# Scuba regulator, two-stage

**Who and why**
- Sport divers who own their gear, and dive centres. They need an easy-breathing regulator that also works in cold water.
- 5,000 sets a year. Middle price class: cost matters, but less than breathing quality.

**Must connect to**
- Cylinder valve: DIN outlet, G5/8 thread, 300 bar.
- Four low-pressure hoses (3/8-24 UNF) and two gauge hoses (7/16-20 UNF), all with 8 mm studs. Hoses may carry rubber sleeves up to 21 mm across, starting 9 mm from the port.
- The low-pressure outlets also feed jacket inflators and a spare mouthpiece unit: 8 to 12 bar above water pressure, from a cylinder at 300 to 50 bar, down to 50 m.

**Breathing**
- EN 250: 62.5 l/min at 50 m with 50 bar left in the cylinder; no pressure peak above 25 mbar, in or out.
- Gas starts at 3.5 mbar of suction or less, at every setting.
- The diver can find a setting that does not free-flow when looking straight down.
- The diver can stop it running on when it falls into the water mouthpiece up.
- Controls work in thick gloves.

**Safety**
- A burst gauge hose loses no more than 100 l/min at 100 bar (EN 250).
- If the supply pressure creeps up, it vents before the hose is in danger.

**Environment**
- Sea water from 4 °C, with silt and salt.
- Breathing gas with up to 40% oxygen.

**Size and mass**
- Part on the cylinder: 0.9 kg at most. Part in the mouth, without hose: 0.25 kg at most.
- Hose for the mouth unit: 550 to 700 mm over its fittings.

**Delivery**
- The dealer chooses the port and fits the hose. The cylinder inlet, the free port and the hose bore arrive closed against dirt.

## Design

## What the brief asks in numbers

- The DIN face seal acts on 17.2 mm: 30 MPa × 232 mm² = 7.0 kN pushing the regulator off the valve.
- A sine-shaped breath of 62.5 l/min peaks at π × 62.5 = 196 l/min. At 50 m (6 bar absolute) that is 1,180 l/min of surface air.
- The mouth unit must react to millibars while fed with about 10 bar.

## Decisions on the cylinder side

**1. A diaphragm and a dry spring.** An 18 mm piston would have the same working area with fewer parts. Its spring must lie in the water to sense depth, and at 4 °C it collects ice, salt and silt. I use a nitrile diaphragm and close the spring room with a second, silicone diaphragm. A plastic transmitter carries the water's force to the spring pad.

**2. A balanced high-pressure valve.** Cylinder pressure on a plain 4.45 mm valve would hold it shut with 30 MPa × 15.6 mm² = 467 N. The main spring gives 346 N at its stiffest setting and could not open it. So the poppet's 4.45 mm stem runs through a seal into a room at supply pressure, and the crown's edge (4.35 to 4.55 mm) matches it. The poppet is stainless with a hard polyurethane seat. The return spring's 54 N puts 38 MPa under the 1.4 mm² edge.

**3. Supply pressure of 9.5 bar.** The main spring (2.7 mm wire, 99 N/mm) is compressed 3.0 mm when the valve is shut: 296 N. Less the return spring, (296 − 54) N / 254 mm² = 9.5 bar. Half a turn of the M22 x 1 adjuster either way gives 7.6 to 11.5 bar.

**4. Flow.** The 2.5 mm inlet drilling (4.9 mm²) is the narrowest hole before the valve. At 50 bar it passes 4.9 × 51 × 11.8 × 0.8 = about 2,400 l/min, twice the need. The sintered filter's own resistance must be tested.

**5. A handwheel that turns alone.** If the whole body screwed into the valve, its hoses would turn too. A brass sleeve with the G5/8 thread spins on a hollow stem and presses the stem's head home. The stem's head bears on it between 16.2 and 19.2 mm, over 83 mm²: 7.0 kN gives 84 MPa.

**6. Splayed ports.** The four hose ports sit in pairs on two wings, 19 mm apart. Parallel hoses with 21 mm sleeves would collide. Splayed 15° each way, their centres are 23.7 mm apart where the sleeves begin. The two gauge ports branch off before the valve, each through a 0.35 mm pinhole.

## Decisions on the mouth side

**7. A balanced demand valve.** On a plain 5 mm orifice, 1 bar more supply adds 2.0 N of opening force, or 1.3 mbar at the diaphragm. I lead the supply through the poppet to a 4.5 mm balance cylinder. Then 1 bar shifts the effort by only 0.3 mbar, and the gas opens with 4.3 N.

**8. Lever and effort range.** The stamped lever multiplies by 24 / 2.9 = 8.3 at the start. The demand spring gives 6.8 to 9.7 N over the knob's 2.5 mm. At the stiff end, (9.7 − 4.3) N / 8.3 / 1,860 mm² = 3.5 mbar; at the light end, 1.6 mbar. Drag of the balance O-ring adds an estimated 0.8 mbar.

Face down, the diaphragm lies up to 3.2 mbar deeper than the exhaust valve's top edge. At 9.5 bar the stiff end must exceed that without counting on friction, so the 3.5 mbar limit is missed there. To meet both, the exhaust disc must press harder on its seat and so hold back part of those 3.2 mbar, the poppet and lever must drag less, and the knob must stop sooner on its way in. How much has to be worked out from measured drag; exhaling gets harder by what the disc holds back, and must stay under 25 mbar.

**9. Built-in relief.** Rising supply pressure lifts the demand poppet at 6.8 N / 4.53 mm² = 15 bar, or 21 bar with the knob fully in, before friction. The hose is rated for 35 bar.

**10. Running on.** A lever on the tube swings a vane 45° across the gas port, which aims the jet at the mouth or breaks it up.

**11. Exhaust.** A 30 mm silicone disc covers a 27 mm port low in the case, on a wall that slopes 45° away under the chin. A rubber tee leads the bubbles to both sides.

**12. Case.** ABS keeps the mouth unit light. A brass valve tube crosses it, so the hose screws onto metal, and a hexagon collar stops the tube turning.

## Making 5,000 sets

- **Body:** hot-forged brass CW617N, then turned, milled and tapped. It is 50 mm across the wings and 30 mm at the waist, so bar would mostly become chips. Forging asks for one parting plane, draft, round blends and stock on machined faces.
- **Stem, sleeve, retainer, end cap, port plugs, nuts, fittings, valve tube, knob:** turned from brass C360 and plated. They need thread reliefs and lead-in chamfers.
- **Crown, high-pressure poppet, pin:** turned stainless 316.
- **Case, cover, purge button:** injection-moulded ABS, with draft and even walls. The M68 x 1.5 threads are cut on a lathe from a datum, so that the grille stops upright.
- **Handwheel:** glass-filled nylon moulded onto the sleeve's knurl.
- **Demand poppet:** moulded acetal; its stem and O-ring groove are turned afterwards, so no flash crosses the seal.
- **Lever:** stamped from 0.6 mm 301 spring strip, bent round 2.4 mm.
- **Silicone, EPDM and TPE pieces:** moulded. Flat diaphragms are die cut.
- **Bought:** hose by the metre, O-rings, backup ring, shims, circlip, stop pin, cable tie.

## Order of assembly

1. Clean everything for oxygen service; grease the O-rings with an oxygen-compatible grease.
2. Fit port plugs and crown, then the high-pressure plug loaded with seals, return spring and poppet.
3. From the other end add pin, support, diaphragm, thrust washer, retainer, pad, main spring, slip washer and adjuster.
4. Put the dust cap's tether ring on the body, lay in the filter and screw the stem in through the handwheel.
5. Set the supply pressure; close with transmitter, outer diaphragm, guard and end cap.
6. Pull the exhaust valve into the case and stretch its cover on.
7. Load the valve tube, draw it into the case with its nut and spring the lever on.
8. Add diaphragm, clamp ring, purge spring, button and cover; tie on the mouthpiece.
9. Slide both sleeves and ferrules onto the hose, put the swivel nut on its stem and swage both fittings. Screw the hose to the tube, push the sleeves home, test, and fit the shipping plug and caps.

## Check against the brief

- **Cylinder, hose and gauge connections:** met in size; four 3/8-24 and two 7/16-20 ports, tapped 9.6 mm deep for 8 mm studs. Strength at 300 bar is to be tested.
- **Supply of 8 to 12 bar:** met by calculation with the valve shut. The larger outer diaphragm adds 5 bar × (299/254 − 1) = 0.9 bar at 50 m. A seal line at one side of the crown's edge shifts it by 0.7 bar over the cylinder's range. That leaves 8.8 to 11.1 bar. The friction of the poppet's O-ring and the dip during a breath are to be tested.
- **25 mbar at 50 m:** to be tested; exhaling is estimated at 15 to 17 mbar.
- **3.5 mbar at every setting:** missed. The range is about 2.4 to 4.3 mbar, and lever friction may raise it to 3.0 to 5.3.
- **No free flow face down:** missed by calculation. The stiff end gives 3.5 against 3.2 mbar at 9.5 bar, but only 3.0 at 11.1 bar, where it relies on the O-ring's drag. Once a breath has opened the valve, that drag resists closing and leaves 3.0 − 0.8 = 2.2 mbar. Light settings will free-flow.
- **Running on, gloves:** to be tested. A purge button pressed at its edge rocks and gives a low flow. With the mouthpiece up, its opening lies about 62 mm above the diaphragm: 6.2 mbar, against 4.3 at the stiff end. So gas starts at every setting, and while the mouthpiece stays up and open, only water running into the case can stop it. How far the vane must break up the jet for that has to be worked out before the test.
- **Burst gauge hose:** met by calculation. Our finest drill, 0.4 mm, would let out 0.126 mm² × 101 bar × 11.8 × 0.77 = about 115 l/min. So we buy 0.35 mm drills and make both pinholes with them: 115 × (0.35 / 0.4)² = 88 l/min, at the cost of slower drilling and more broken drills. The 0.77 is a guess and a drill can cut wide, so the loss must be measured. Until then the gauge hose needs its own restrictor.
- **Venting:** met by calculation, 15 to 21 bar before friction.
- **Sea water at 4 °C, silt and salt:** to be tested. The main spring is dry, but the tube nut's fins lie inside the case boss, whose end the hose sleeve all but closes, and gather little warmth. The boss must be cut back until water reaches the fins.
- **40% oxygen:** to be tested, with clean assembly.
- **Mass:** estimated at 0.75 kg and 0.21 kg; to be weighed.
- **Hose:** about 620 mm over its fittings; to be measured.
- **Closed on delivery:** met; dust cap, port plug and hose cap.
- **Cost:** not costed.

**To the buyer:** The model that follows doesn't yet have the changes to the exhaust valve, demand valve, knob stop and case boss. We can't release it until a burst gauge hose is measured to lose little enough gas, and until the mouth unit both starts easily and stays shut face down.

design.py (build123d, millimetres) builds the pieces and their assembly, and ends with product, the parts list, where each made piece names the folder of its shop programs. Its other words: bodies: what moves as one, the first standing still; joins: how the copies of a body hold; joints: a tree, each at 0 in the pose drawn; stops: copies that meet at the end of a range; followers: pushed along until they touch; springs: their two ends; order: each copy with the way it comes from, and how far; show: about six seconds of the product at work; stands: false if it is held, hung or bolted down; mounted: what a wall, door or bench holds; slings: cloth or cord fast to two bodies; bends: pressed aside as the other moves; in_place: wound, tied or threaded where it sits; limbs: a latch, tab or flap that bends as part of its piece; yearly: how many are made in a year; spec: the ratings, loads, sizes and flows of such a product; aside: pushed off its place meanwhile. Part 1 of 2:

FILE: design.py
"""Two-stage scuba regulator as shipped: dry-sealed diaphragm first stage, braided hose, balanced second stage."""
import math

from build123d import *


# Threads as (major diameter, pitch)
G5_8 = (22.91, 25.4 / 14)  # DIN cylinder valve, ISO 12209, 300 bar
IP_THREAD = (9.525, 25.4 / 24)  # 3/8-24 UNF hose port
HP_THREAD = (11.11, 25.4 / 20)  # 7/16-20 UNF gauge port
SWIVEL_THREAD = (14.29, 25.4 / 18)  # 9/16-18 UNF hose swivel
CLAMP_THREAD, CAP_THREAD, ADJUSTER_THREAD = (34, 1), (32, 1), (22, 1)
STEM_THREAD, PLUG_THREAD = (16, 1), (14, 1)
KNOB_THREAD, ORIFICE_THREAD = (12, 1), (9, 0.75)
COVER_THREAD, COVER_RELIEF = (68, 1.5), 1.3  # cut from a datum that stands the grille upright, for want of an unscrewing core
RELIEF = 2  # width of a thread relief
GLAND, SMALL_GLAND = 2.5, 2  # groove widths for O-ring cords of 1.78 and 1.5
CLAMPED = 0.8  # what a diaphragm's clamped rim keeps of its thickness

# First stage: x along the valve, z along the inlet, the origin where they cross
STAGE_D, WAIST_D = 40, 30
FRONT, CAP_SEAM, BODY_FACE, REAR = -47, -34.5, -24.5, 23
WINDOW_D, SPANNER_D = 24, 4
GUARD_D, GUARD_HOLE, GUARD_CIRCLE = 30.8, 3.6, 16
WING, WING_R, WING_NOSE, BLEND = 25, 7.5, 5, 4
IP_PORT, IP_SPREAD, IP_ANGLE, IP_SPLAY, FACE_W = (-10.5, -22.5), 9.5, -10, 15, 32
HP_PORT, HP_ANGLE, HP_FACE_D, HP_FACE_FAN = (6.5, -18.5), 30, 18, (-12, 10)
IP_NECK, IP_SEAL, IP_HEAD = 7.7, 10.5, 13
HP_NECK, HP_SEAL, HP_HEAD = 9.3, 12.1, 14.5
LEAD_IN, LEAD_ANGLE = 0.9, 30  # a port's mouth is so much wider than its seal, and wider than its O-ring; the cone is a stock cutter's
PLUG_LENGTH, PORT_TAPPED, PORT_DEPTH = 8, 9.6, 11.6
IP_DRILL, IP_DRILL_OFFSET, IP_DRILL_DEPTH = 4, -2, 22.5
PINHOLE, PINHOLE_OFFSET, PINHOLE_DEPTH = 0.35, 2.6, 3
STOCK, FORGE_RISE = 1, 1.5  # left on the forging where it is machined: at the least, and more at the parting
LEDGE, CHAMBER_D, CHAMBER_FLOOR = -17, 21, -14.5
GALLERY_W, GALLERY_HALF, GALLERY_FLOOR, GUIDE_D = 5, 7.3, -5.5, 7
CROWN_D, CROWN_BACK, CROWN_FRONT, CROWN_EDGE, CROWN_BORE = 9, -4, 0.7, 2.5, 4.35
HP_LIFT, HP_STEM, HP_ROOM_D, HP_BORE = 0.9, 4.5, 10.5, 2.1
HP_SEAT = CROWN_EDGE + HP_LIFT
SEAT_RING = (3.3, 7.3, 1.5)  # inside, outside and depth of the groove that the seat fills
HP_SHOULDER, PLUG_SKIRT, PLUG_FRONT, PLUG_TAPPED = 6.5, 11.5, 15.5, 10
PIN_D, PIN_FOOT, PIN_BLEED, PIN_BORE, PIN_SPIGOT = 2.5, -15.8, -0.8, 1, 2
DIAPHRAGM_T, OUTER_T, WASHER_T, GUARD_BACK = 1.5, 1, 0.5, FRONT + 2.4
CLAMP_FACE = LEDGE - CLAMPED * DIAPHRAGM_T - WASHER_T
PAD_SEAT, SPRING_END, ADJUSTER_FACE, DRY_FACE = -20.5, -36.2, -39.7, -42
# Springs as (wire, outside, active coils, free length, fitted length)
MAIN_SPRING = (2.7, 16, 2, 17.8, PAD_SEAT - SPRING_END)  # spring-hard wire, ends ground; 296 N when shut, for 9.5 bar
RETURN_SPRING = (1.3, 8.6, 3, 11.9, PLUG_FRONT - WASHER_T - HP_SHOULDER)  # 54 N on the seat, 38 MPa under the crown's edge
BOSS_SHOULDER, BOSS_TOP, SPIGOT_D, RING_D, STRAP_T = 19.5, 26, 23, 30, 2.5
STEM_FOOT, STEM_TAPPED, STEM_PILOT, FOOT_RECESS, FILTER_ROOM = 13.5, 15, 16.5, (11.6, 1.4), 6.6
PLENUM_D, PLENUM_FLOOR, INLET_D, INLET_X, INLET_END = 6, 10.5, 2.5, 1.7, 2
FILTER = (7.2, STEM_FOOT + 1.35, STEM_FOOT + 10, 4.8, 3)  # flange and its top, tip and its diameter, mouth
STEM_HEAD, STEM_TOP, NOSE_D, NOSE_NECK = 55.3, 60.5, 20.4, (19.2, 57)  # the dust cap's bead snaps into the neck
FACE_GROOVE = (11, 17.2, 2.05)  # inside, outside and depth; the DIN O-ring, 17.6 outside, is pressed in and stays with the cap off
SLEEVE_FOOT, SLEEVE_TOP, THREAD_FOOT = 26.2, 55.2, 37.5
THREAD_CREST, THREAD_DEPTH, THREAD_ROOT = 22.8, 1.12, 0.35  # G5/8 A, ISO 228
KNURL_D, KNURL, BAND_D, BAND_TOP = 24.5, (28, 31.5), THREAD_CREST, 34.3
WHEEL_D, WHEEL_CUP, WHEEL_TOP, WHEEL_RIM, WHEEL_FOOT = 49.5, 41, 41, 28.5, 22.5
SCALLOPS, SCALLOP_W, SCALLOP_TOP, SCALLOP_DEPTH = 12, 9.5, 38.5, 1.6
DUST_FOOT, DUST_SEAM, DUST_TOP, DUST_D, DUST_TIP = 53, 57, 79, 26, 13
DUST_MOUTH, DUST_BORE, DUST_FLOOR, RING_BORE = 23, 19.6, STEM_TOP + 7, 22.6
STRAP_W, STRAP_X, NOTCHES = 9, 17, 10
# Hexagon sockets as (across flats, from, to)
PLUG_SOCKET, PLUG_COUNTERSINK = (4, -1.5, 2.5), 5.2
HP_PLUG_SOCKET = (8, REAR + 0.5, REAR + 4)
STEM_SOCKET, ADJUSTER_SOCKET = (6, STEM_TOP - 12, STEM_TOP), (8, ADJUSTER_FACE, SPRING_END - WASHER_T)

# Second stage: x along the valve tube, y towards the diver, the origin in the rim of the cover
COVER_D, COVER_FRONT, COVER_SHOULDER, COVER_BACK = 74, -14, -2.5, 5.5
HUB_D, SKIRT_D, SKIRT_END, BUTTON_D, BADGE_D = 38, 46, -7, 34, 25
GRILLE_D, GRILLE_W, GRILLE_LOW, GRILLE_LOW_R, RIB_W, RIB_PITCH = 61, 48, -24.3, 33, 3.4, 13
CASE_MOUTH, CASE_BORE, CASE_LEDGE, CUP_D, CASE_BACK, WALL = -1, 62, 5.5, 62, 36.5, 2.5
TUBE_Y, BOSS_D, LEFT_END, RIGHT_END = 20, 28, -40.5, 38
COLLAR_SEAT, COLLAR_FRONT, NUT_SEAT, NUT_END, TUBE_START, TUBE_END = -32.5, -28.5, -36.5, -45.8, -54, 46.3
TUBE_D, TUBE_BORE, INLET_BORE, JOURNAL_D, COLLAR_AF, COLLAR_D, VENTURI_BORE = 13.5, 10, 9.5, 17, 19, 21.8, 23.5
POCKET_D, BORE_ROOT, VANE_D, VENTURI_FOOT, NUT_THREAD = 22.3, 18, 19.4, 28.5, NUT_SEAT - 2
JET_X, JET_D, JET_ANGLE, VENTURI_SWING, TAB_T, TAB_REACH, NOTCH = -5, 6.5, 45, 45, 4, 22, RIGHT_END - 3.6
VENTURI_GLAND = 1.55  # both O-rings of the venturi lever are squeezed 13%, so that a fingertip turns it
CLIP_SEAT, CLIP_GROOVE, CLIP_ROOM = 39.6, (16.2, 1.1), 25  # circlip DIN 471, 17 x 1
ORIFICE_EDGE, ORIFICE_BORE, ORIFICE_TAPPED, SEAT_BITE, BALANCE_BORE = -27, 5, (-37, -30), 0.2, 4.5
POPPET_NOSE, POPPET_FLANGE, POPPET_END, CYLINDER_MOUTH, CYLINDER_FLANGE = -25.4, 2.8, 17, 9, 19.5
STEM_GROOVE, POPPET_BORES, POPPET_WAIST, POPPET_LIFT = (14.4, 15.8), (3, 1.4), POPPET_FLANGE + 1, 1
POPPET_SHOULDER_D, STEM_ROOT, BALANCE_GLAND, CYLINDER_FLOOR = 7.6, POPPET_FLANGE + 1.5, 0.88, CYLINDER_FLANGE + 1.5
DEMAND_SPRING = (0.8, 8.8, 6, 23, CYLINDER_FLANGE - POPPET_FLANGE)  # 6.8 to 9.7 N over the knob's range, against 4.3 N of gas: with the O-ring's drag it opens at 2.4 to 4.3 mbar
PIVOT_X, PIVOT_OFFSET, PRONG_W, PIVOT_HOLE, DRIVE_HOLE, DRIVE_SHIFT = -20.5, 2.4, 1, 1.3, 2.4, 0.5
LEVER_T, LEVER_R, LEVER_GAP, LEVER_TIP, BRIDGE_ANGLE, BRIDGE_W, LEG_W, LEVER_SWING = 0.6, 2.4, 16.8, 3.5, 25, 4, 3.2, 20.9
PRONG_TIPS = {PIVOT_OFFSET: 4.4, 0: 2.6}  # pivot prong and drive prong: offset from the tube's axis, and where the tip ends
PLATE_Y, PLATE_D, PLATE_T, PLATE_STROKE, RIM_T, MEMBRANE_T = 2, 38, 0.5, 9.85, 2.5, 0.5
BUTTON_BACK, BUTTON_RIM, BUTTON_PLAY, PURGE_STROKE, GATE_FLAT = -12, (36.6, -10.5), 0.5, 8.8, 0.6
BUTTON_SEAT, SPIDER_SEAT, SPIDER_EYE, SPOKES, SPOKE = BUTTON_BACK - 0.6, 0.3, 8.6, 6, (4, 2.5)
SPOKE_FRONT = BUTTON_RIM[1] + PURGE_STROKE
PURGE_SPRING = (0.6, 12, 2.25, 17, SPIDER_SEAT - BUTTON_SEAT)
KNOB_D, KNOB_BACK, KNOB_END, FLUTES, FLUTE_D, FLUTE_DEPTH, KNOB_CAP_D = 20, 48.3, 62, 12, 4, 0.5, 14
KNOB_FOOT, KNOB_TAPPED, KNOB_IN, KNOB_OUT, STOP_X, STOP_OFFSET, STOP_D = 27, 39, KNOB_BACK - TUBE_END, 0.5, 36, 4.3, 3
KNOB_LEAD = KNOB_TAPPED + KNOB_IN + 0.5
TUBE_LEAD_IN = STOP_X - STOP_D / 2 - 0.3  # the knob's O-ring passes the pin's hole in a wider bore
KNOB_GROOVE, JOURNAL_GROOVE, VENTURI_GROOVE, ORIFICE_GROOVE, SWIVEL_GROOVE = 28.7, 29.8, 30.2, -42.3, -51.5
ORIFICE_SOCKET, NUT_FINS, KNOB_FLOOR, KNOB_CATCH, SLIT = (ORIFICE_BORE, -46, -43), NUT_SEAT - 3.9, KNOB_BACK + 3, KNOB_END - 3.5, 2
FLUTE_PLACES, FLUTE_FOOT = PolarLocations((KNOB_D + FLUTE_D) / 2 - FLUTE_DEPTH, FLUTES).locations, KNOB_END - 12
VENTURI_D, VENTURI_END, NECK_D = 27, 42, 14.5
MOUTH_Z, MOUTH, MOUTH_END, TIE_Y = 17, (16.5, 10), 50, 43.5
EXHAUST_TILT, EXHAUST_DROP, FACET = 45, 8.5, 15  # the exhaust wall slopes away under the chin; measured from the valve tube
EXHAUST_PORT, FLAP_D, FLAP_SWING, FLAP_HOLE, BEAD = 27, 30, 45, 3, 0.8
FUNNEL, EXHAUST_D, EXHAUST_END = (31.6, 40.4), 41.4, FACET + 4.2  # the rim that holds the exhaust cover flares away from the flap
WAIST_Y, LIPS = MOUTH_END + 5, MOUTH_END + 12
AIRWAY = [(CASE_BACK + 1, -0.2), (MOUTH_END - 3, -0.2), (MOUTH_END - 2.2, BEAD), (MOUTH_END, 0.1), (MOUTH_END + 0.5, -1.5), (WAIST_Y, 14.5, 6), (LIPS + 10, 14, 5.8)]
TEE_Z, TEE_TOP, TEE_HALF, DUCT = EXHAUST_END + 5.7, EXHAUST_END + 13.7, 25, (16, 7.5)

# Hose
HOSE_D, HOSE_BORE, TAIL_COLLAR, TAIL_LENGTH, FITTING_BORE = 12, 6, 3, 19, 4.4
SWIVEL_TAIL, MALE_TAIL, MALE_AF, SWIVEL_AF, NUT_AF = -60, -9, 14.3, 17.5, 17
INLET_GROOVE_D, SWIVEL_FLANGE, SWIVEL_PLAY = 6.6, TUBE_START - 2.5, 0.4
RIB_D, TAIL_GROOVES, CRIMP_W, CRIMP_DEPTH = 6.5, (-5.5, -9.5, -13.5), 2, 0.4
FERRULE_D, FERRULE_BORE, FERRULE_LIP = 13.6, 11, (7.6, -1.5)  # as swaged: the hose's wall is squeezed by a quarter
LONG_END, LONG_D, SHORT_LENGTH, SHORT_D, CAP_CONE, CAP_TIP = -102, 24.5, 48, 21, 9, 13.5
HOSE_ROUTE = [(-129, 64, 33), (-129, 132, 23), (-98, 183, 14), (-32, 198, 9), (37, 174, 7), (73, 99, 7)]

FIRST = Location((-84, 22, 97.4), (-5, 15, 41))
SECOND = Location((0, 0, 48.6), (-36, 4, -2.7))
HOSE_END = Location((27, -30.7, 12.2), (84, -32, 15))
ALONG_X, ALONG_Y = Rot(0, 90, 0), Rot(-90, 0, 0)
VALVE = FIRST * ALONG_X
TUBE_AXIS = Pos(0, TUBE_Y, 0) * ALONG_X
EXHAUST_AXIS = Pos(0, TUBE_Y, 0) * Rot(-EXHAUST_TILT, 0, 0) * Pos(0, 0, -EXHAUST_DROP) * ALONG_Y
FLAP_SEAT = EXHAUST_AXIS * Pos(0, 0, FACET)
TUBE, FACE, EXHAUST = SECOND * TUBE_AXIS, SECOND * ALONG_Y, SECOND * EXHAUST_AXIS
BASE = (Align.CENTER, Align.CENTER, Align.MIN)


def turn(start, *steps, on=Location(), mode=Mode.ADD):
    """Round steps along z from start: (diameter, end), or (diameter, end diameter, end) for a cone or chamfer."""
    corners = [(0, start)]
    for *diameters, end in steps:
        corners += [(diameters[0] / 2, corners[-1][1]), (diameters[-1] / 2, end)]
    with BuildSketch(Plane.XZ) as half:
        Polygon(*dict.fromkeys(corners + [(0, end)]), align=None)
    return revolve(on * half.sketch.face(), Axis(on), mode=mode)


def bore(start, *steps, on=Location()):
    return turn(start, *steps, on=on, mode=Mode.SUBTRACT)


def socket(across_flats, start, end):
    with BuildSketch(Plane.XY.offset(start)) as outline:
        RegularPolygon(across_flats / 2, 6, major_radius=False)
    extrude(outline.sketch, end - start, dir=(0, 0, 1), mode=Mode.SUBTRACT)


def flats(across_flats, start, end):
    with BuildSketch(Plane.XY.offset(start)) as waste:
        Circle(across_flats)
        RegularPolygon(across_flats / 2, 6, major_radius=False, mode=Mode.SUBTRACT)
    extrude(waste.sketch, end - start, dir=(0, 0, 1), mode=Mode.SUBTRACT)


def radial(z, radius, angle):
    """A place on a round face, its z pointing outward."""
    return Rot(0, 0, angle) * Pos(radius, 0, z) * ALONG_X


def mouth(seal, top=0):
    """The first steps of an O-ring port, from its face inward: a lead-in cone and the seal's seat."""
    return (seal + LEAD_IN, seal, top - LEAD_IN / 2 / math.tan(math.radians(LEAD_ANGLE))), (seal, top - GLAND)


def port_face(centre, angle, side):
    """A port face of the body: z points outward, x to the rear."""
    a = math.radians(angle)
    return Location(Plane((centre[0], side * centre[1], 0), (math.cos(a), side * math.sin(a), 0), (math.sin(a), -side * math.cos(a), 0)))


def drill(*holes):
    """Holes as (place whose z points out of the hole, diameter, depth)."""
    for place, d, depth in holes:
        bore(1, (d, -depth), on=place)


CAP_SPANNER, RETAINER_SPANNER = (radial(-41, STAGE_D / 2, -85), SPANNER_D, 2), (radial(-29.5, STAGE_D / 2, 155), SPANNER_D, 4)
IP_FACES = [port_face(IP_PORT, IP_ANGLE, side) for side in (1, -1)]
HP_FACES = [port_face(HP_PORT, HP_ANGLE, side) for side in (1, -1)]
IP_PORTS = [face * Pos(0, side * IP_SPREAD, 0) * Rot(-side * IP_SPLAY, 0, 0) for face in IP_FACES for side in (-1, 1)]
PINHOLES = [(port * Pos(PINHOLE_OFFSET, 0, -PORT_DEPTH), PINHOLE, PINHOLE_DEPTH) for port in HP_FACES]


# First stage
def body_forging():
    front, rear, top = BODY_FACE - STOCK, REAR + STOCK, BOSS_TOP + STOCK
    with BuildPart() as forging:
        with BuildSketch():
            with BuildLine():
                Polyline((LEDGE, STAGE_D / 2), (front - 3, STAGE_D / 2), (front - 3, 0), (rear + 3, 0), (rear + 3, WAIST_D / 2), (HP_PORT[0], WAIST_D / 2))
                Spline((HP_PORT[0], WAIST_D / 2), (LEDGE, STAGE_D / 2), tangents=((-1, 0), (-1, 0)))
            make_face()
        revolve(axis=Axis.X)
        for y, swell in ((-WING, 0), (0, 2), (WING, 0)):
            with BuildSketch(Plane.XZ.offset(y)):
                Polygon((IP_PORT[0], -IP_SPREAD), (WING_NOSE, 0), (IP_PORT[0], IP_SPREAD), align=None)
                offset(amount=WING_R + swell)
        loft()
        fillet(forging.edges(Select.NEW), BLEND)
        turn(0, (WAIST_D - 1, WAIST_D - 4, top), (WAIST_D - 4, top + 3))
        fillet(forging.edges(Select.NEW), BLEND)
        for y, rise in ((-WING, 0), (0, FORGE_RISE), (WING, 0)):  # the three end faces slope away from the parting
            with BuildSketch(Plane.XZ.offset(y)):
                Polygon((front - rise, -top), (rear + rise, -top), (rear + rise, top + rise), (front - rise, top + rise), align=None)
        loft(ruled=True, mode=Mode.INTERSECT)
    return forging.part


def valve_bores():
    """What the lathe takes out of the body, along x."""
    bore(BODY_FACE, (CLAMP_THREAD[0], LEDGE - RELIEF), (CLAMP_THREAD[0] + 0.3, LEDGE), (CHAMBER_D, CHAMBER_FLOOR), (GUIDE_D, CROWN_BACK),
         (CROWN_D, CROWN_FRONT - 0.5), (CROWN_D, HP_ROOM_D, CROWN_FRONT + 0.5), (HP_ROOM_D, PLUG_TAPPED - 1.6), (PLUG_THREAD[0] - 1, PLUG_TAPPED),
         (PLUG_THREAD[0], REAR - GLAND), on=ALONG_X)
    bore(REAR, *mouth(15.3, REAR), on=ALONG_X)


def make_body():
    with BuildPart() as body:
        add(body_forging())
        bore(BODY_FACE, (2 * STAGE_D, BODY_FACE - 3), on=ALONG_X)
        bore(REAR, (2 * STAGE_D, REAR + 3), on=ALONG_X)
        valve_bores()
        with BuildSketch(Plane.YZ.offset(CHAMBER_FLOOR)):  # the gallery joins the crown, the four hose ports and the diaphragm
            SlotCenterToCenter(2 * GALLERY_HALF, GALLERY_W, rotation=90)
        extrude(amount=GALLERY_FLOOR - CHAMBER_FLOOR, mode=Mode.SUBTRACT)
        bore(BOSS_SHOULDER, (SPIGOT_D + 12, BOSS_TOP + 3))
        turn(BOSS_SHOULDER, (SPIGOT_D, BOSS_TOP))
        bore(BOSS_TOP, (STEM_THREAD[0], STEM_TAPPED), (STEM_THREAD[0] - 1, STEM_FOOT), (PLENUM_D, PLENUM_FLOOR))
        bore(STEM_FOOT, (INLET_D, INLET_END), on=Pos(INLET_X, 0, 0))
        for port in IP_PORTS:
            with BuildSketch(Plane(port)):
                Rectangle(FACE_W, 50)
            extrude(amount=10, mode=Mode.SUBTRACT)
            bore(0, *mouth(IP_SEAL), (IP_THREAD[0], -PORT_TAPPED), (8.5, -PORT_DEPTH), on=port)
            bore(0, (IP_DRILL, -IP_DRILL_DEPTH), on=port * Pos(IP_DRILL_OFFSET, 0, 0))
        for port in HP_FACES:
            with BuildSketch(Plane(port)):
                Polygon((0, 0), HP_FACE_FAN, (HP_FACE_FAN[0], -HP_FACE_FAN[1]), align=None)
                offset(amount=HP_FACE_D / 2)
            extrude(amount=12, mode=Mode.SUBTRACT)
            bore(0, *mouth(HP_SEAL), (HP_THREAD[0], -PORT_TAPPED), (9.9, -PORT_DEPTH), on=port)
        drill(*PINHOLES)
    return body.part


def make_retainer():
    with BuildPart() as retainer:
        cap, clamp = CAP_THREAD[0], CLAMP_THREAD[0]
        turn(DRY_FACE, (cap - 1.4, cap, DRY_FACE + 0.7), (cap, CAP_SEAM - RELIEF), (cap - 1.6, CAP_SEAM),
             (STAGE_D - 0.6, STAGE_D, CAP_SEAM + 0.3), (STAGE_D, BODY_FACE - 0.3), (STAGE_D, STAGE_D - 0.6, BODY_FACE),
             (clamp - 1.6, BODY_FACE + RELIEF), (clamp, CLAMP_FACE - 0.7), (clamp, clamp - 1.4, CLAMP_FACE))
        bore(DRY_FACE, (ADJUSTER_THREAD[0], DRY_FACE + 12), (CHAMBER_D, CLAMP_FACE))
        drill(RETAINER_SPANNER)
    return retainer.part

def make_end_cap():
    with BuildPart() as cap:
        turn(FRONT, (STAGE_D - 1.6, STAGE_D, CAP_SEAM - 0.3), (STAGE_D, STAGE_D - 0.6, CAP_SEAM))
        fillet(cap.edges().group_by(Axis.Z)[0], 1.5)
        bore(FRONT, (WINDOW_D + 0.6, WINDOW_D, FRONT + 0.3), (WINDOW_D, FRONT + 1), (GUARD_D + 0.2, FRONT + 2.5),
             (CAP_THREAD[0] + 0.3, FRONT + 2.5 + RELIEF), (CAP_THREAD[0], CAP_SEAM))
        drill(CAP_SPANNER)
    return cap.part

def make_guard():
    with BuildPart() as guard:
        turn(FRONT + 1, (GUARD_D, DRY_FACE - CLAMPED * OUTER_T))
        bore(GUARD_BACK, (WINDOW_D + 2, DRY_FACE))
        for hole in [Pos(), *PolarLocations(GUARD_CIRCLE / 2, 6, 15)]:
            bore(FRONT, (GUARD_HOLE, DRY_FACE), on=hole)
    return guard.part


def ring(inside, outside, thickness):
    with BuildPart() as flat:
        Cylinder(outside / 2, thickness, align=BASE)
        if inside:
            Hole(inside / 2)
    return flat.part


def make_outer_diaphragm():
    return ring(0, GUARD_D, OUTER_T)


def make_main_diaphragm():  # cut from nitrile sheet with a fabric ply
    return ring(0, CLAMP_THREAD[0] - 1, DIAPHRAGM_T)


def make_thrust_washer():
    return ring(CHAMBER_D, CLAMP_THREAD[0] - 1.2, WASHER_T)


def make_transmitter():
    with BuildPart() as piston:
        turn(DRY_FACE, (17, DRY_FACE + 1.6), (6.4, 6, PAD_SEAT - 1))
        bore(PAD_SEAT - 1, (3.4, 3, DRY_FACE + 1.6))
    return piston.part


def make_adjuster():
    with BuildPart() as adjuster:
        d, end = ADJUSTER_THREAD[0], ADJUSTER_FACE + 7
        turn(ADJUSTER_FACE, (d - 1.4, d, ADJUSTER_FACE + 0.7), (d, end - 0.7), (d, d - 1.4, end))
        bore(SPRING_END - WASHER_T, (MAIN_SPRING[1] + 0.6, end))
        socket(*ADJUSTER_SOCKET)
    return adjuster.part


def make_spring_pad():
    with BuildPart() as pad:
        turn(PAD_SEAT - 3, (9.3, 10.3, PAD_SEAT - 2.5), (10.3, PAD_SEAT), (17.6, PAD_SEAT + 1), (17.6, 15, LEDGE - DIAPHRAGM_T))
        bore(PAD_SEAT - 3, (6.3, PAD_SEAT - 1))
    return pad.part


def make_pin_support():
    with BuildPart() as support:
        turn(LEDGE, (15, 15.8, LEDGE + 0.4), (15.8, CHAMBER_FLOOR), (GUIDE_D - 0.2, CHAMBER_FLOOR + 3.5), (GUIDE_D - 0.2, 5, CHAMBER_FLOOR + 4.5))
        bore(PIN_FOOT, (PIN_D + 0.1, CHAMBER_FLOOR + 4.5))
    return support.part


def make_pin():  # its drillings lead intermediate pressure into the poppet
    with BuildPart() as pin:
        end = HP_SEAT + PIN_SPIGOT
        turn(PIN_FOOT, (PIN_D - 0.4, PIN_D, PIN_FOOT + 0.2), (PIN_D, HP_SEAT), (HP_BORE - 0.1, end))
        bore(PIN_BLEED - 1, (PIN_BORE, end))
        bore(0, (PIN_BORE, -PIN_D), on=radial(PIN_BLEED, PIN_D / 2, 0))
    return pin.part


def make_crown():
    with BuildPart() as crown:
        d = CROWN_D - 0.06
        turn(CROWN_BACK, (d - 0.6, d, CROWN_BACK + 0.3), (d, CROWN_BACK + 1.2), (6.6, CROWN_BACK + 1.2 + SMALL_GLAND), (d, CROWN_FRONT),
             (7, CROWN_BORE + 0.2, CROWN_EDGE))
        bore(CROWN_BACK, (CROWN_BORE, CROWN_EDGE))
    return crown.part


def make_hp_poppet():  # the stem is as wide as the crown's edge, which balances it; the head runs in the body
    with BuildPart() as poppet:
        d, head, end = HP_STEM - 0.05, HP_ROOM_D - 0.3, REAR - 2
        turn(HP_SEAT, (head - 0.6, head, HP_SEAT + 0.3), (head, HP_SHOULDER), (5.8, HP_SHOULDER + 2), (d, end - 0.8), (d, d - 0.6, end))
        bore(HP_SEAT, (HP_BORE, end))
        with Locations((0, 0, HP_SEAT)):
            add(ring(*SEAT_RING), mode=Mode.SUBTRACT)
    return poppet.part


def make_hp_seat():  # hard polyurethane, bonded on a primer; cylinder pressure presses it onto the steel round the poppet's bore
    return ring(*SEAT_RING)


def make_hp_plug():
    with BuildPart() as plug:
        d = PLUG_THREAD[0]
        turn(PLUG_SKIRT, (d - 1.4, d, PLUG_SKIRT + 0.7), (d, REAR - GLAND), (12.5, REAR), (20, REAR + 3), (20, 18, REAR + 4))
        bore(PLUG_SKIRT, (10.2, PLUG_FRONT), (7.6, 6.85, PLUG_FRONT + 0.6), (6.85, PLUG_FRONT + SMALL_GLAND + 0.8), (HP_STEM, REAR - 1))
        socket(*HP_PLUG_SOCKET)
    return plug.part


def port_plug(thread, neck, head):
    with BuildPart() as plug:
        d = thread[0]
        turn(-PLUG_LENGTH, (d - 1.6, d, 0.8 - PLUG_LENGTH), (d, -GLAND), (neck, 0), (head, 1.2), (head, 5.6, 2.5))
        bore(PLUG_SOCKET[2], (PLUG_COUNTERSINK, 0, PLUG_SOCKET[2] - PLUG_COUNTERSINK / 2))
        socket(*PLUG_SOCKET)
    return plug.part


def make_ip_port_plug():
    return port_plug(IP_THREAD, IP_NECK, IP_HEAD)


def make_hp_port_plug():
    return port_plug(HP_THREAD, HP_NECK, HP_HEAD)


def make_shipping_plug():
    with BuildPart() as plug:
        turn(-5.5, (7.8, 8.3, -3.2), (8.3, IP_SEAL + 0.3, -2), (IP_SEAL + 0.3, 0), (12, 14.5, 2.4), (14.5, 3.2))
        bore(-4.5, (6, 6.4, -2.8), (6.4, 8.6, -1.4), (8.6, 8.8, 0.4), (8.8, 12.6, 3.2))
    return plug.part


def make_stem():  # torqued to 25 Nm onto its foot, whose recess holds the O-ring and the filter's flange
    with BuildPart() as stem:
        d = STEM_THREAD[0]
        turn(STEM_FOOT, (d - 1.2, STEM_PILOT), (d - 1.2, d, STEM_PILOT + 0.6), (d, STEM_HEAD), NOSE_NECK,
             (NOSE_D, STEM_TOP - 0.3), (NOSE_D, NOSE_D - 0.6, STEM_TOP))
        bore(STEM_FOOT, (FOOT_RECESS[0], STEM_FOOT + FOOT_RECESS[1]), (FILTER_ROOM, FILTER[2] + 3), (5, STEM_TOP))
        socket(*STEM_SOCKET)
        with Locations((0, 0, STEM_TOP - FACE_GROOVE[2])):
            add(ring(*FACE_GROOVE), mode=Mode.SUBTRACT)
    return stem.part


def make_filter():
    with BuildPart() as cone:
        d, flange, top, tip, mouth = FILTER
        turn(STEM_FOOT, (d, flange), (FILTER_ROOM - 0.6, tip, top))
        bore(STEM_FOOT, (mouth, 1.8, top - 1.6))
    return cone.part


def sleeve_blank():
    with BuildPart() as sleeve:
        d = THREAD_CREST
        turn(SLEEVE_FOOT, (NOSE_D, KNURL[0]), (KNURL_D, KNURL[1]), (BAND_D, BAND_TOP), (NOSE_D, THREAD_FOOT), (d, SLEEVE_TOP - 1.2), (d, NOSE_D + 0.1, SLEEVE_TOP))
        bore(SLEEVE_FOOT, (STEM_THREAD[0] + 0.2, SLEEVE_TOP))
    return sleeve.part


def make_sleeve():
    d, pitch, start = THREAD_CREST, G5_8[1], SLEEVE_TOP - 10.5 * G5_8[1]
    root, flank = d / 2 - THREAD_DEPTH, THREAD_ROOT / 2 + (THREAD_DEPTH + 0.1) * math.tan(math.radians(55 / 2))
    with BuildPart() as groove:
        with BuildSketch(Plane.XZ):
            Polygon((root, -THREAD_ROOT / 2), (d / 2 + 0.1, -flank), (d / 2 + 0.1, flank), (root, THREAD_ROOT / 2), align=None)
        sweep(path=Edge.make_helix(pitch, pitch, root), is_frenet=True)
    with BuildPart() as sleeve:
        add(sleeve_blank())
        for k in range(11):
            with Locations((0, 0, start + k * pitch)):
                add(groove.part, mode=Mode.SUBTRACT)
    return sleeve.part


def make_handwheel():
    with BuildPart() as wheel:
        turn(WHEEL_FOOT, (32, 44, WHEEL_RIM), (WHEEL_D - 1.5, WHEEL_D, WHEEL_TOP))
        bore(SLEEVE_FOOT, (32, WHEEL_CUP - 1.2, WHEEL_RIM + 2.5), (WHEEL_CUP - 1.2, WHEEL_CUP, WHEEL_TOP))
        fillet(wheel.edges().group_by(Axis.Z)[-1], 0.5)
        turn(SLEEVE_FOOT, (KNURL_D + 4, KNURL_D + 3, BAND_TOP - 0.5))
        bore(WHEEL_FOOT, (SPIGOT_D + 2.5, SPIGOT_D + 2, SLEEVE_FOOT), (NOSE_D, KNURL[0]), (KNURL_D, KNURL[1]), (BAND_D, BAND_TOP))
        floor = Pos(WHEEL_D / 2 - SCALLOP_DEPTH, 0, SCALLOP_TOP) * Rot(0, 4, 0) * Plane.YZ.location
        with BuildSketch(*[Rot(0, 0, (k + 0.5) * 360 / SCALLOPS) * floor for k in range(SCALLOPS)]) as scallops:
            Trapezoid(SCALLOP_W + 0.4, 14, 88.5, align=(Align.CENTER, Align.MAX))
            fillet(scallops.vertices().group_by(Axis.Y)[-1], 3)
        extrude(amount=4, mode=Mode.SUBTRACT)
    return wheel.part


def make_dust_cap():
    low = BOSS_SHOULDER + STRAP_T / 2
    centre, r = (STRAP_X, (DUST_SEAM + low) / 2), (DUST_SEAM - low) / 2
    with BuildPart() as cap:
        with BuildSketch(Plane.XZ) as half:
            with BuildLine():
                Polyline((DUST_TIP / 2, DUST_TOP), (0, DUST_TOP), (0, DUST_FOOT), (DUST_D / 2 - 0.4, DUST_FOOT), (DUST_D / 2, DUST_SEAM), (DUST_D / 2 - 0.2, DUST_SEAM))
                ThreePointArc((DUST_D / 2 - 0.2, DUST_SEAM), (11.3, 68), (DUST_TIP / 2, DUST_TOP))
            make_face()
            fillet([v for v in half.vertices() if v.X and v.Y in (DUST_FOOT, DUST_TOP)], 0.6)
        revolve(axis=Axis.Z)
        with BuildSketch(Plane.XZ):  # the tether, bent back to its ring
            with Locations((centre[0] - 10, centre[1])):
                SlotCenterToCenter(20, 2 * r + STRAP_T)
                SlotCenterToCenter(20, 2 * r - STRAP_T, mode=Mode.SUBTRACT)
            split(bisect_by=Plane.YZ.offset(10))
            with Locations(centre), PolarLocations(r + STRAP_T / 2, NOTCHES, -80, 160, endpoint=True):
                Circle(0.6, mode=Mode.SUBTRACT)
        extrude(amount=STRAP_W / 2, both=True)
        turn(BOSS_SHOULDER, (RING_D, BOSS_SHOULDER + STRAP_T))
        bore(BOSS_SHOULDER, (RING_BORE, DUST_FOOT))
        bore(DUST_FOOT, (DUST_MOUTH, SLEEVE_TOP - 1), (DUST_MOUTH, NOSE_NECK[0], STEM_HEAD + 1), NOSE_NECK,
             (DUST_BORE, STEM_TOP + 2), (DUST_BORE, 14, DUST_FLOOR), (14, 8, DUST_TOP - 8))  # it clears the thread and the O-ring, and seals on the stem's nose
        bore(DUST_TOP - 5, (8, 9.5, DUST_TOP))
    return cap.part


# Second stage
def oval(y, radii, grow=0, z=0):
    with BuildSketch(Plane.XZ.offset(-y)) as section:
        with Locations((0, z)):
            Ellipse(radii[0] + grow, radii[1] + grow)
    return section.sketch.face()


def oval_tube(*rows, z=0, mode=Mode.ADD):
    """Oval steps along y: (y, growth over the mouth tube), or (y, half width, half height)."""
    loft([oval(y, MOUTH, *size, z=z) if len(size) == 1 else oval(y, size, z=z) for y, *size in rows], ruled=True, mode=mode)


def cup(inset):
    r, back, facet = CUP_D / 2 - inset, CASE_BACK - inset, FACET - inset
    with BuildPart() as solid:
        with BuildSketch() as half:
            Polygon((0, CASE_LEDGE), (r + 0.3, CASE_LEDGE), (r - 0.2, back - 2), (0, back), align=None)
            fillet(half.vertices().group_by(Axis.X)[-2], 6 - inset)
        revolve(axis=Axis.Y)
        turn(-CUP_D, (2 * CUP_D, facet - 2), (2 * CUP_D, EXHAUST_D - 4, facet), on=EXHAUST_AXIS, mode=Mode.INTERSECT)  # the sloping wall of the exhaust
    return solid.part


def case_moulding():
    with BuildPart() as case:
        d = COVER_THREAD[0]
        turn(CASE_MOUTH, (d - 2, d, CASE_MOUTH + 0.6), (d, COVER_BACK - COVER_RELIEF), (d - 2, COVER_BACK), (71, COVER_BACK + 1.5), (71, CUP_D - 1, COVER_BACK + 3.8), on=ALONG_Y)
        add(cup(0))
        turn(LEFT_END, (BOSS_D - 0.4, BOSS_D + 0.2, -20), on=TUBE_AXIS)
        turn(20, (BOSS_D + 0.2, BOSS_D - 0.4, RIGHT_END), on=TUBE_AXIS)
        oval_tube((CASE_BACK - 6, 0), (MOUTH_END - 3, 0), (MOUTH_END - 2.2, BEAD), (MOUTH_END, 0.1), z=MOUTH_Z)
        turn(FACET - 5, (EXHAUST_D, EXHAUST_END - 2), (EXHAUST_D, EXHAUST_D + 2 * BEAD, EXHAUST_END - 1.4), (EXHAUST_D + 2 * BEAD, EXHAUST_D, EXHAUST_END), on=EXHAUST_AXIS)
        add(cup(WALL), mode=Mode.SUBTRACT)
        bore(CASE_MOUTH, (CASE_BORE + 0.2, CASE_BORE, CASE_LEDGE), on=ALONG_Y)
        bore(BORE_ROOT, (VENTURI_BORE - 0.3, VENTURI_BORE, VENTURI_GROOVE + GLAND), (VENTURI_BORE, VENTURI_BORE + 1, NOTCH - 0.2), (VENTURI_BORE + 1, RIGHT_END), on=TUBE_AXIS)
        bore(LEFT_END, (23, 22.6, NUT_SEAT), (17.1, NUT_SEAT + 2.3), (SWIVEL_THREAD[0] + 0.3, COLLAR_SEAT), on=TUBE_AXIS)
        with BuildSketch(Plane(TUBE_AXIS).offset(COLLAR_FRONT)):  # the pocket that keys the tube's collar
            RegularPolygon(COLLAR_AF / 2 + 0.15, 6, major_radius=False)
        extrude(amount=COLLAR_SEAT - COLLAR_FRONT, taper=0.7, mode=Mode.SUBTRACT)
        bore(COLLAR_FRONT, (POCKET_D + 0.1, POCKET_D + 0.4, -BORE_ROOT), on=TUBE_AXIS)
        with BuildSketch(Plane(TUBE_AXIS).offset(NOTCH)):  # the notch that stops the venturi lever
            for angle in (0, VENTURI_SWING / 3, 2 * VENTURI_SWING / 3, VENTURI_SWING):
                Rectangle(TAB_T, BOSS_D, rotation=angle, align=(Align.CENTER, Align.MIN))
        extrude(amount=RIGHT_END - NOTCH, mode=Mode.SUBTRACT)
        oval_tube((CASE_BACK - 8, -2.4), (MOUTH_END, -2), z=MOUTH_Z, mode=Mode.SUBTRACT)
        bore(FACET, (*FUNNEL, EXHAUST_END), on=EXHAUST_AXIS)
        with BuildSketch(Plane.XZ.offset(-TUBE_Y / 2)):  # the spider that carries the exhaust valve; its windows run along the core's pull
            with Locations((0, FLAP_SEAT.position.Z)):
                Ellipse(EXHAUST_PORT / 2, EXHAUST_PORT / 2 * math.cos(math.radians(EXHAUST_TILT)))
                with Locations((0, 0.9)):
                    Circle(3, mode=Mode.SUBTRACT)
                    for angle in (0, 90):
                        Rectangle(FLAP_D, 1.1, rotation=angle, mode=Mode.SUBTRACT)
        extrude(amount=CASE_BACK - TUBE_Y / 2, dir=(0, 1, 0), taper=0.55, mode=Mode.SUBTRACT)
    return case.part


def make_case():
    with BuildPart() as case:
        add(case_moulding())
        drill((FLAP_SEAT, FLAP_HOLE, WALL + 1))
    return case.part


def cover_hollow():
    guide = BUTTON_RIM[0] + 0.4  # the button's rim runs in a sleeve behind the hub
    with BuildPart() as hollow:
        turn(COVER_FRONT, (BUTTON_D + 0.4, BUTTON_D + 0.6, BUTTON_BACK + 0.2), (guide, guide + 0.3, COVER_SHOULDER), on=ALONG_Y)
        with BuildSketch():
            Polygon((guide / 2 + 1.7, COVER_SHOULDER), (guide / 2 + 1.85, SKIRT_END), (SKIRT_D / 2, SKIRT_END), (SKIRT_D / 2 + 0.2, -9.9), (30.6, -5.3), (30.7, COVER_SHOULDER), align=None)
        revolve(axis=Axis.Y)
    return hollow.part


def make_cover():
    r, hub, skirt = COVER_D / 2, HUB_D / 2, SKIRT_D / 2
    with BuildSketch(Plane.XZ.offset(-COVER_FRONT)) as grille:
        Circle(GRILLE_D / 2)
        Rectangle(GRILLE_W, GRILLE_D, mode=Mode.INTERSECT)
        with Locations((0, GRILLE_LOW + GRILLE_LOW_R)):
            Circle(GRILLE_LOW_R, mode=Mode.INTERSECT)
        Circle(hub, mode=Mode.SUBTRACT)
        with GridLocations(RIB_PITCH, 0, 3, 1):
            Rectangle(RIB_W, COVER_D, mode=Mode.SUBTRACT)
        fillet(grille.vertices(), 0.7)
        with BuildLine():  # the crescent under the grille
            ThreePointArc((-22.5, -19.8), (0, GRILLE_LOW - 3), (22.5, -19.8))
            ThreePointArc((-22.5, -21), (0, GRILLE_LOW - 7), (22.5, -21))
            for x in (-22.5, 22.5):
                Line((x, -19.8), (x, -21))
        make_face()
        for side in (1, -1):
            x = side * (GRILLE_W / 2 + RIB_W)
            with BuildLine():  # a slot on each side
                Polyline((x + side * 1.4, 11.5), (x, 11.5), (x, -7), (x + side * 1.4, -7))
                ThreePointArc((x + side * 1.4, 11.5), (x + side * 3.5, 2), (x + side * 1.4, -7))
            make_face()
    with BuildPart() as windows:
        extrude(grille.sketch, COVER_SHOULDER - COVER_FRONT + 0.5, dir=(0, 1, 0), taper=0.7)
        with BuildSketch():  # the hub's domed skirt stays under the windows
            with BuildLine():
                Polyline((hub - 0.5, COVER_FRONT + 0.7), (0, COVER_FRONT + 0.7), (0, 0), (skirt - 1, 0), (skirt - 1, SKIRT_END), (skirt, SKIRT_END))
                RadiusArc((hub - 0.5, COVER_FRONT + 0.7), (skirt, SKIRT_END), -7.5)
            make_face()
        revolve(axis=Axis.Y, mode=Mode.SUBTRACT)
    with BuildPart() as cover:
        with BuildSketch():
            with BuildLine():
                Polyline((hub - 1, COVER_FRONT), (0, COVER_FRONT), (0, COVER_BACK), (r, COVER_BACK), (r - 0.1, 1))
                Spline((hub - 1, COVER_FRONT), (24, -11.9), (30, -8.3), (35, -4), (r - 0.1, 1), tangents=((1, 0.15), (0.03, 1)))
            make_face()
        revolve(axis=Axis.Y)
        add(cover_hollow(), mode=Mode.SUBTRACT)
        bore(COVER_SHOULDER, (COVER_THREAD[0] + 0.3, COVER_SHOULDER + COVER_RELIEF), (COVER_THREAD[0], COVER_BACK), on=ALONG_Y)
        add(windows.part, mode=Mode.SUBTRACT)
    return cover.part

def make_purge_button():  # pressed at its edge it rocks on its rim and gives a low flow, at its centre the full one
    with BuildPart() as button:
        turn(COVER_FRONT - 0.4, (BADGE_D + 2, BADGE_D + 3, COVER_FRONT + 0.1), (BADGE_D + 3, BUTTON_D - 0.4, COVER_FRONT + 0.4),
             (BUTTON_D - 0.4, BUTTON_D, BUTTON_BACK + 0.2), BUTTON_RIM)
        with Locations((BUTTON_RIM[0] / 2, 0, BUTTON_RIM[1])):  # a flat on the rim keeps the gate's vestige off the cover's sleeve
            Box(2 * GATE_FLAT, BUTTON_D, BUTTON_D, mode=Mode.SUBTRACT)
        bore(BUTTON_SEAT, (PURGE_SPRING[1] + 0.4, BUTTON_BACK), (BUTTON_D - 2.6, BUTTON_D - 2.4, BUTTON_RIM[1]))
        turn(BUTTON_SEAT, (5.2, 4.9, PLATE_Y - BUTTON_PLAY))
        fillet(button.edges().group_by(Axis.Z)[-1], 1.2)
        bore(COVER_FRONT - 0.4, (BADGE_D + 0.2, COVER_FRONT + 0.4), (2.8, 2.4, PLATE_Y - 2))
    return button.part

def make_badge():
    with BuildPart() as badge:
        with BuildSketch(Plane.XZ):
            with BuildLine():
                Polyline((0, COVER_FRONT - 1.2), (0, COVER_FRONT + 0.4), (BADGE_D / 2, COVER_FRONT + 0.4), (BADGE_D / 2, COVER_FRONT - 0.5))
                TangentArc((0, COVER_FRONT - 1.2), (BADGE_D / 2, COVER_FRONT - 0.5), tangent=(1, 0))
            make_face()
        revolve(axis=Axis.Z)
    return badge.part


def make_clamp_ring():  # presses the diaphragm's rim; its hub seats the button's spring and leaves its stem room to rock, its spokes stop it
    with BuildPart() as clamp:
        turn(COVER_SHOULDER, (CASE_BORE + 3.2, CASE_MOUTH - 0.3), (CASE_BORE - 0.2, CASE_BORE - 0.4, CASE_LEDGE - CLAMPED * RIM_T))
        bore(COVER_SHOULDER, (CASE_BORE - 4.2, CASE_BORE - 4, CASE_LEDGE))
        with BuildSketch(Plane.XY.offset(SPOKE_FRONT)):
            with PolarLocations(0, SPOKES):
                Rectangle(CASE_BORE / 2 - 1.5, SPOKE[0], align=(Align.MIN, Align.CENTER))
        extrude(amount=SPOKE[1])
        turn(SPOKE_FRONT, (16, 15.8, SPIDER_SEAT + 1))
        bore(SPOKE_FRONT, (PURGE_SPRING[1] + 0.6, SPIDER_SEAT), (SPIDER_EYE, PLATE_Y))
    return clamp.part


def make_strike_plate():
    return ring(0, PLATE_D, PLATE_T)


def make_diaphragm():  # its roll bulges inward, the way that suction bears on it
    hub, rim = PLATE_D / 2 + 1.2, CUP_D / 2 - WALL
    with BuildPart() as diaphragm:
        with BuildSketch(Plane.XZ):
            with BuildLine():
                ThreePointArc((hub - 0.8, PLATE_Y + PLATE_T), ((hub + rim) / 2, CASE_LEDGE + 2.5), (rim + 0.4, CASE_LEDGE - 1))
                offset(amount=MEMBRANE_T / 2)
            make_face()
            with Locations((rim, CASE_LEDGE)):
                Rectangle(CASE_BORE / 2 - 0.1 - rim, RIM_T, align=(Align.MIN, Align.MAX))
        revolve(axis=Axis.Z)
        turn(PLATE_Y - 0.6, (2 * hub, PLATE_Y + PLATE_T + 0.6))
        bore(PLATE_Y - 1, (PLATE_D - 6, PLATE_Y), (PLATE_D, PLATE_Y + PLATE_T), (PLATE_D - 6, PLATE_Y + 2))
    return diaphragm.part


TUBE_HOLES = [(Pos(through / 2, y, z) * ALONG_X, hole, through + 0.5) for z, y, hole, through in (
    (PIVOT_X, PIVOT_OFFSET, PIVOT_HOLE, TUBE_D), (PIVOT_X + DRIVE_SHIFT, 0, DRIVE_HOLE, TUBE_D), (STOP_X, STOP_OFFSET, STOP_D, JOURNAL_D))]
TUBE_HOLES.append((radial(JET_X, TUBE_D / 2, 90 + JET_ANGLE), JET_D, TUBE_D / 2))


def make_valve_tube():
    with BuildPart() as tube:
        d = SWIVEL_THREAD[0]
        turn(TUBE_START, (d - 2, d, TUBE_START + 1), (d, COLLAR_SEAT), (COLLAR_D, COLLAR_FRONT), (TUBE_D, KNOB_FOOT - 1), (JOURNAL_D, JOURNAL_GROOVE),
             (JOURNAL_D + 0.2 - 2 * VENTURI_GLAND, JOURNAL_GROOVE + GLAND), (JOURNAL_D, CLIP_SEAT), (CLIP_GROOVE[0], CLIP_SEAT + CLIP_GROOVE[1]), (JOURNAL_D, VENTURI_END),
             (NECK_D, TUBE_END - 0.3), (NECK_D, NECK_D - 0.6, TUBE_END))
        bore(TUBE_START, (INLET_BORE + 0.8, INLET_BORE, TUBE_START + 1), (INLET_BORE, ORIFICE_TAPPED[0]), (ORIFICE_THREAD[0], ORIFICE_TAPPED[1]),
             (TUBE_BORE, TUBE_LEAD_IN - 1.2), (TUBE_BORE, KNOB_THREAD[0] - 1, TUBE_LEAD_IN), (KNOB_THREAD[0] - 1, KNOB_TAPPED), (KNOB_THREAD[0], TUBE_END))
        flats(COLLAR_AF, COLLAR_SEAT, COLLAR_FRONT)
        drill(*TUBE_HOLES)
    return tube.part


def make_tube_nut():  # the fins take warmth from the water
    with BuildPart() as nut:
        turn(NUT_SEAT, (COLLAR_D, NUT_SEAT - 1.6), (18.5, NUT_FINS + 1), (COLLAR_D, NUT_FINS), (19.4, NUT_END + 0.7), (19.4, NUT_AF, NUT_END))
        flats(NUT_AF, NUT_END, NUT_FINS)
        bore(NUT_SEAT, (SWIVEL_THREAD[0] + 0.2, NUT_THREAD), (SWIVEL_THREAD[0], NUT_END))
    return nut.part


def make_orifice():  # a key through the inlet sets it, and so the lever's height; its O-ring keeps the setting
    with BuildPart() as orifice:
        d, head, back = ORIFICE_THREAD[0], INLET_BORE - 0.1, ORIFICE_SOCKET[1]
        turn(back, (head - 0.6, head, back + 0.3), (head, ORIFICE_GROOVE), (INLET_GROOVE_D, ORIFICE_GROOVE + GLAND), (head, ORIFICE_TAPPED[0] - 1.5), (7.8, ORIFICE_TAPPED[0] + 0.5),
             (d, ORIFICE_TAPPED[1] - 0.6), (d, 7.8, ORIFICE_TAPPED[1]), (7.8, ORIFICE_EDGE - 1.5), (7.8, ORIFICE_BORE + 0.2, ORIFICE_EDGE))
        bore(back, (ORIFICE_BORE, ORIFICE_EDGE))
        socket(*ORIFICE_SOCKET)
    return orifice.part


def make_poppet():  # its bore leads the supply to the balance cylinder; its stem and groove are turned, so that no flash crosses the seal
    with BuildPart() as poppet:
        stem, shoulder, guide = BALANCE_BORE - 0.08, PIVOT_X + LEVER_T / 2, TUBE_BORE - 0.3
        turn(POPPET_NOSE, (7, POPPET_NOSE + 3), (4.6, shoulder), (POPPET_SHOULDER_D, shoulder + 1.8), (5, POPPET_FLANGE - 1.8), (guide, POPPET_FLANGE),
             (7, STEM_ROOT), (stem, STEM_GROOVE[0]), (BALANCE_BORE - 2 * BALANCE_GLAND, STEM_GROOVE[1]), (stem, POPPET_END))
        with BuildSketch(Plane.XY.offset(POPPET_NOSE)):
            for angle in (0, 90):
                Rectangle(guide, 1.2, rotation=angle)
            Circle(guide / 2, mode=Mode.INTERSECT)
        extrude(amount=3)
        bore(POPPET_NOSE, (POPPET_BORES[0], POPPET_NOSE + 3), (POPPET_BORES[0], 2.5, POPPET_WAIST), (1.2, POPPET_BORES[1], POPPET_END))
    return poppet.part


def make_poppet_seat():
    with BuildPart() as seat:
        turn(ORIFICE_EDGE - SEAT_BITE, (6.8, POPPET_NOSE), (POPPET_BORES[0] + 0.3, POPPET_NOSE + 3))
        bore(ORIFICE_EDGE - 1, (1.3, POPPET_NOSE + 3))
    return seat.part


def make_balance_cylinder():
    with BuildPart() as cylinder:
        turn(CYLINDER_MOUTH, (6.4, 7, CYLINDER_MOUTH + 0.5), (7, CYLINDER_FLANGE), (TUBE_BORE - 0.3, CYLINDER_FLOOR), (7, KNOB_FOOT))
        bore(CYLINDER_MOUTH, (BALANCE_BORE + 0.6, BALANCE_BORE, CYLINDER_MOUTH + 0.8), (BALANCE_BORE, CYLINDER_FLOOR))
    return cylinder.part


LEVER_AXES = Pos(LEVER_TIP, PLATE_Y + PLATE_T, 0) * Rot(0, 0, -BRIDGE_ANGLE)  # x runs across the bridge to the lever's tip


def lever_leg():
    """The outline of a leg, between the bend of the bridge and the bend of the prongs."""
    bend, low, high = LEVER_R + LEVER_T, TUBE_Y - PRONG_W / 2, TUBE_Y + PIVOT_OFFSET + PRONG_W / 2
    heel, along = PIVOT_X - LEVER_T / 2 + bend, lambda u, v: tuple((LEVER_AXES * Pos(u, v)).position)[:2]
    return [(heel, low), (heel + 1.5, low), along(-BRIDGE_W, bend + 0.8), along(-BRIDGE_W, bend), along(0, bend), along(0, bend + LEG_W), (heel + 2.5, high),
            (heel, high), (heel, high - PRONG_W), (heel + 0.8, high - PRONG_W), (heel + 0.8, low + PRONG_W), (heel, low + PRONG_W)]


def elbow(plane, x, tip, width):
    """A flange of the lever: it leaves the leg round a bend and runs in to tip, its outer face at x."""
    top = LEVER_GAP / 2 + LEVER_T
    with BuildSketch(plane) as section:
        for inset, mode in ((0, Mode.ADD), (LEVER_T, Mode.SUBTRACT)):
            with Locations((x + inset, top - inset)):
                RectangleRounded(20, 20, LEVER_R + LEVER_T - inset, align=(Align.MIN, Align.MAX), mode=mode)
        with Locations((x, tip)):
            Rectangle(LEVER_R + LEVER_T, top, align=Align.MIN, mode=Mode.INTERSECT)
    extrude(section.sketch, width / 2, both=True)


def make_lever():  # spring strip, sprung over the tube at 900 MPa; it turns on one pair of prongs, and the other pair lifts the poppet
    with BuildPart() as lever:
        with BuildSketch(Plane.XY.offset(LEVER_GAP / 2)):
            Polygon(*lever_leg(), align=None)
        extrude(amount=LEVER_T)
        elbow(LEVER_AXES * Plane.YZ.offset(-BRIDGE_W / 2).location, 0, 0, BRIDGE_W)
        for y, tip in PRONG_TIPS.items():
            elbow(Plane.XZ.offset(-TUBE_Y - y), PIVOT_X - LEVER_T / 2, tip, PRONG_W)
        mirror(about=Plane.XY)
    return lever.part
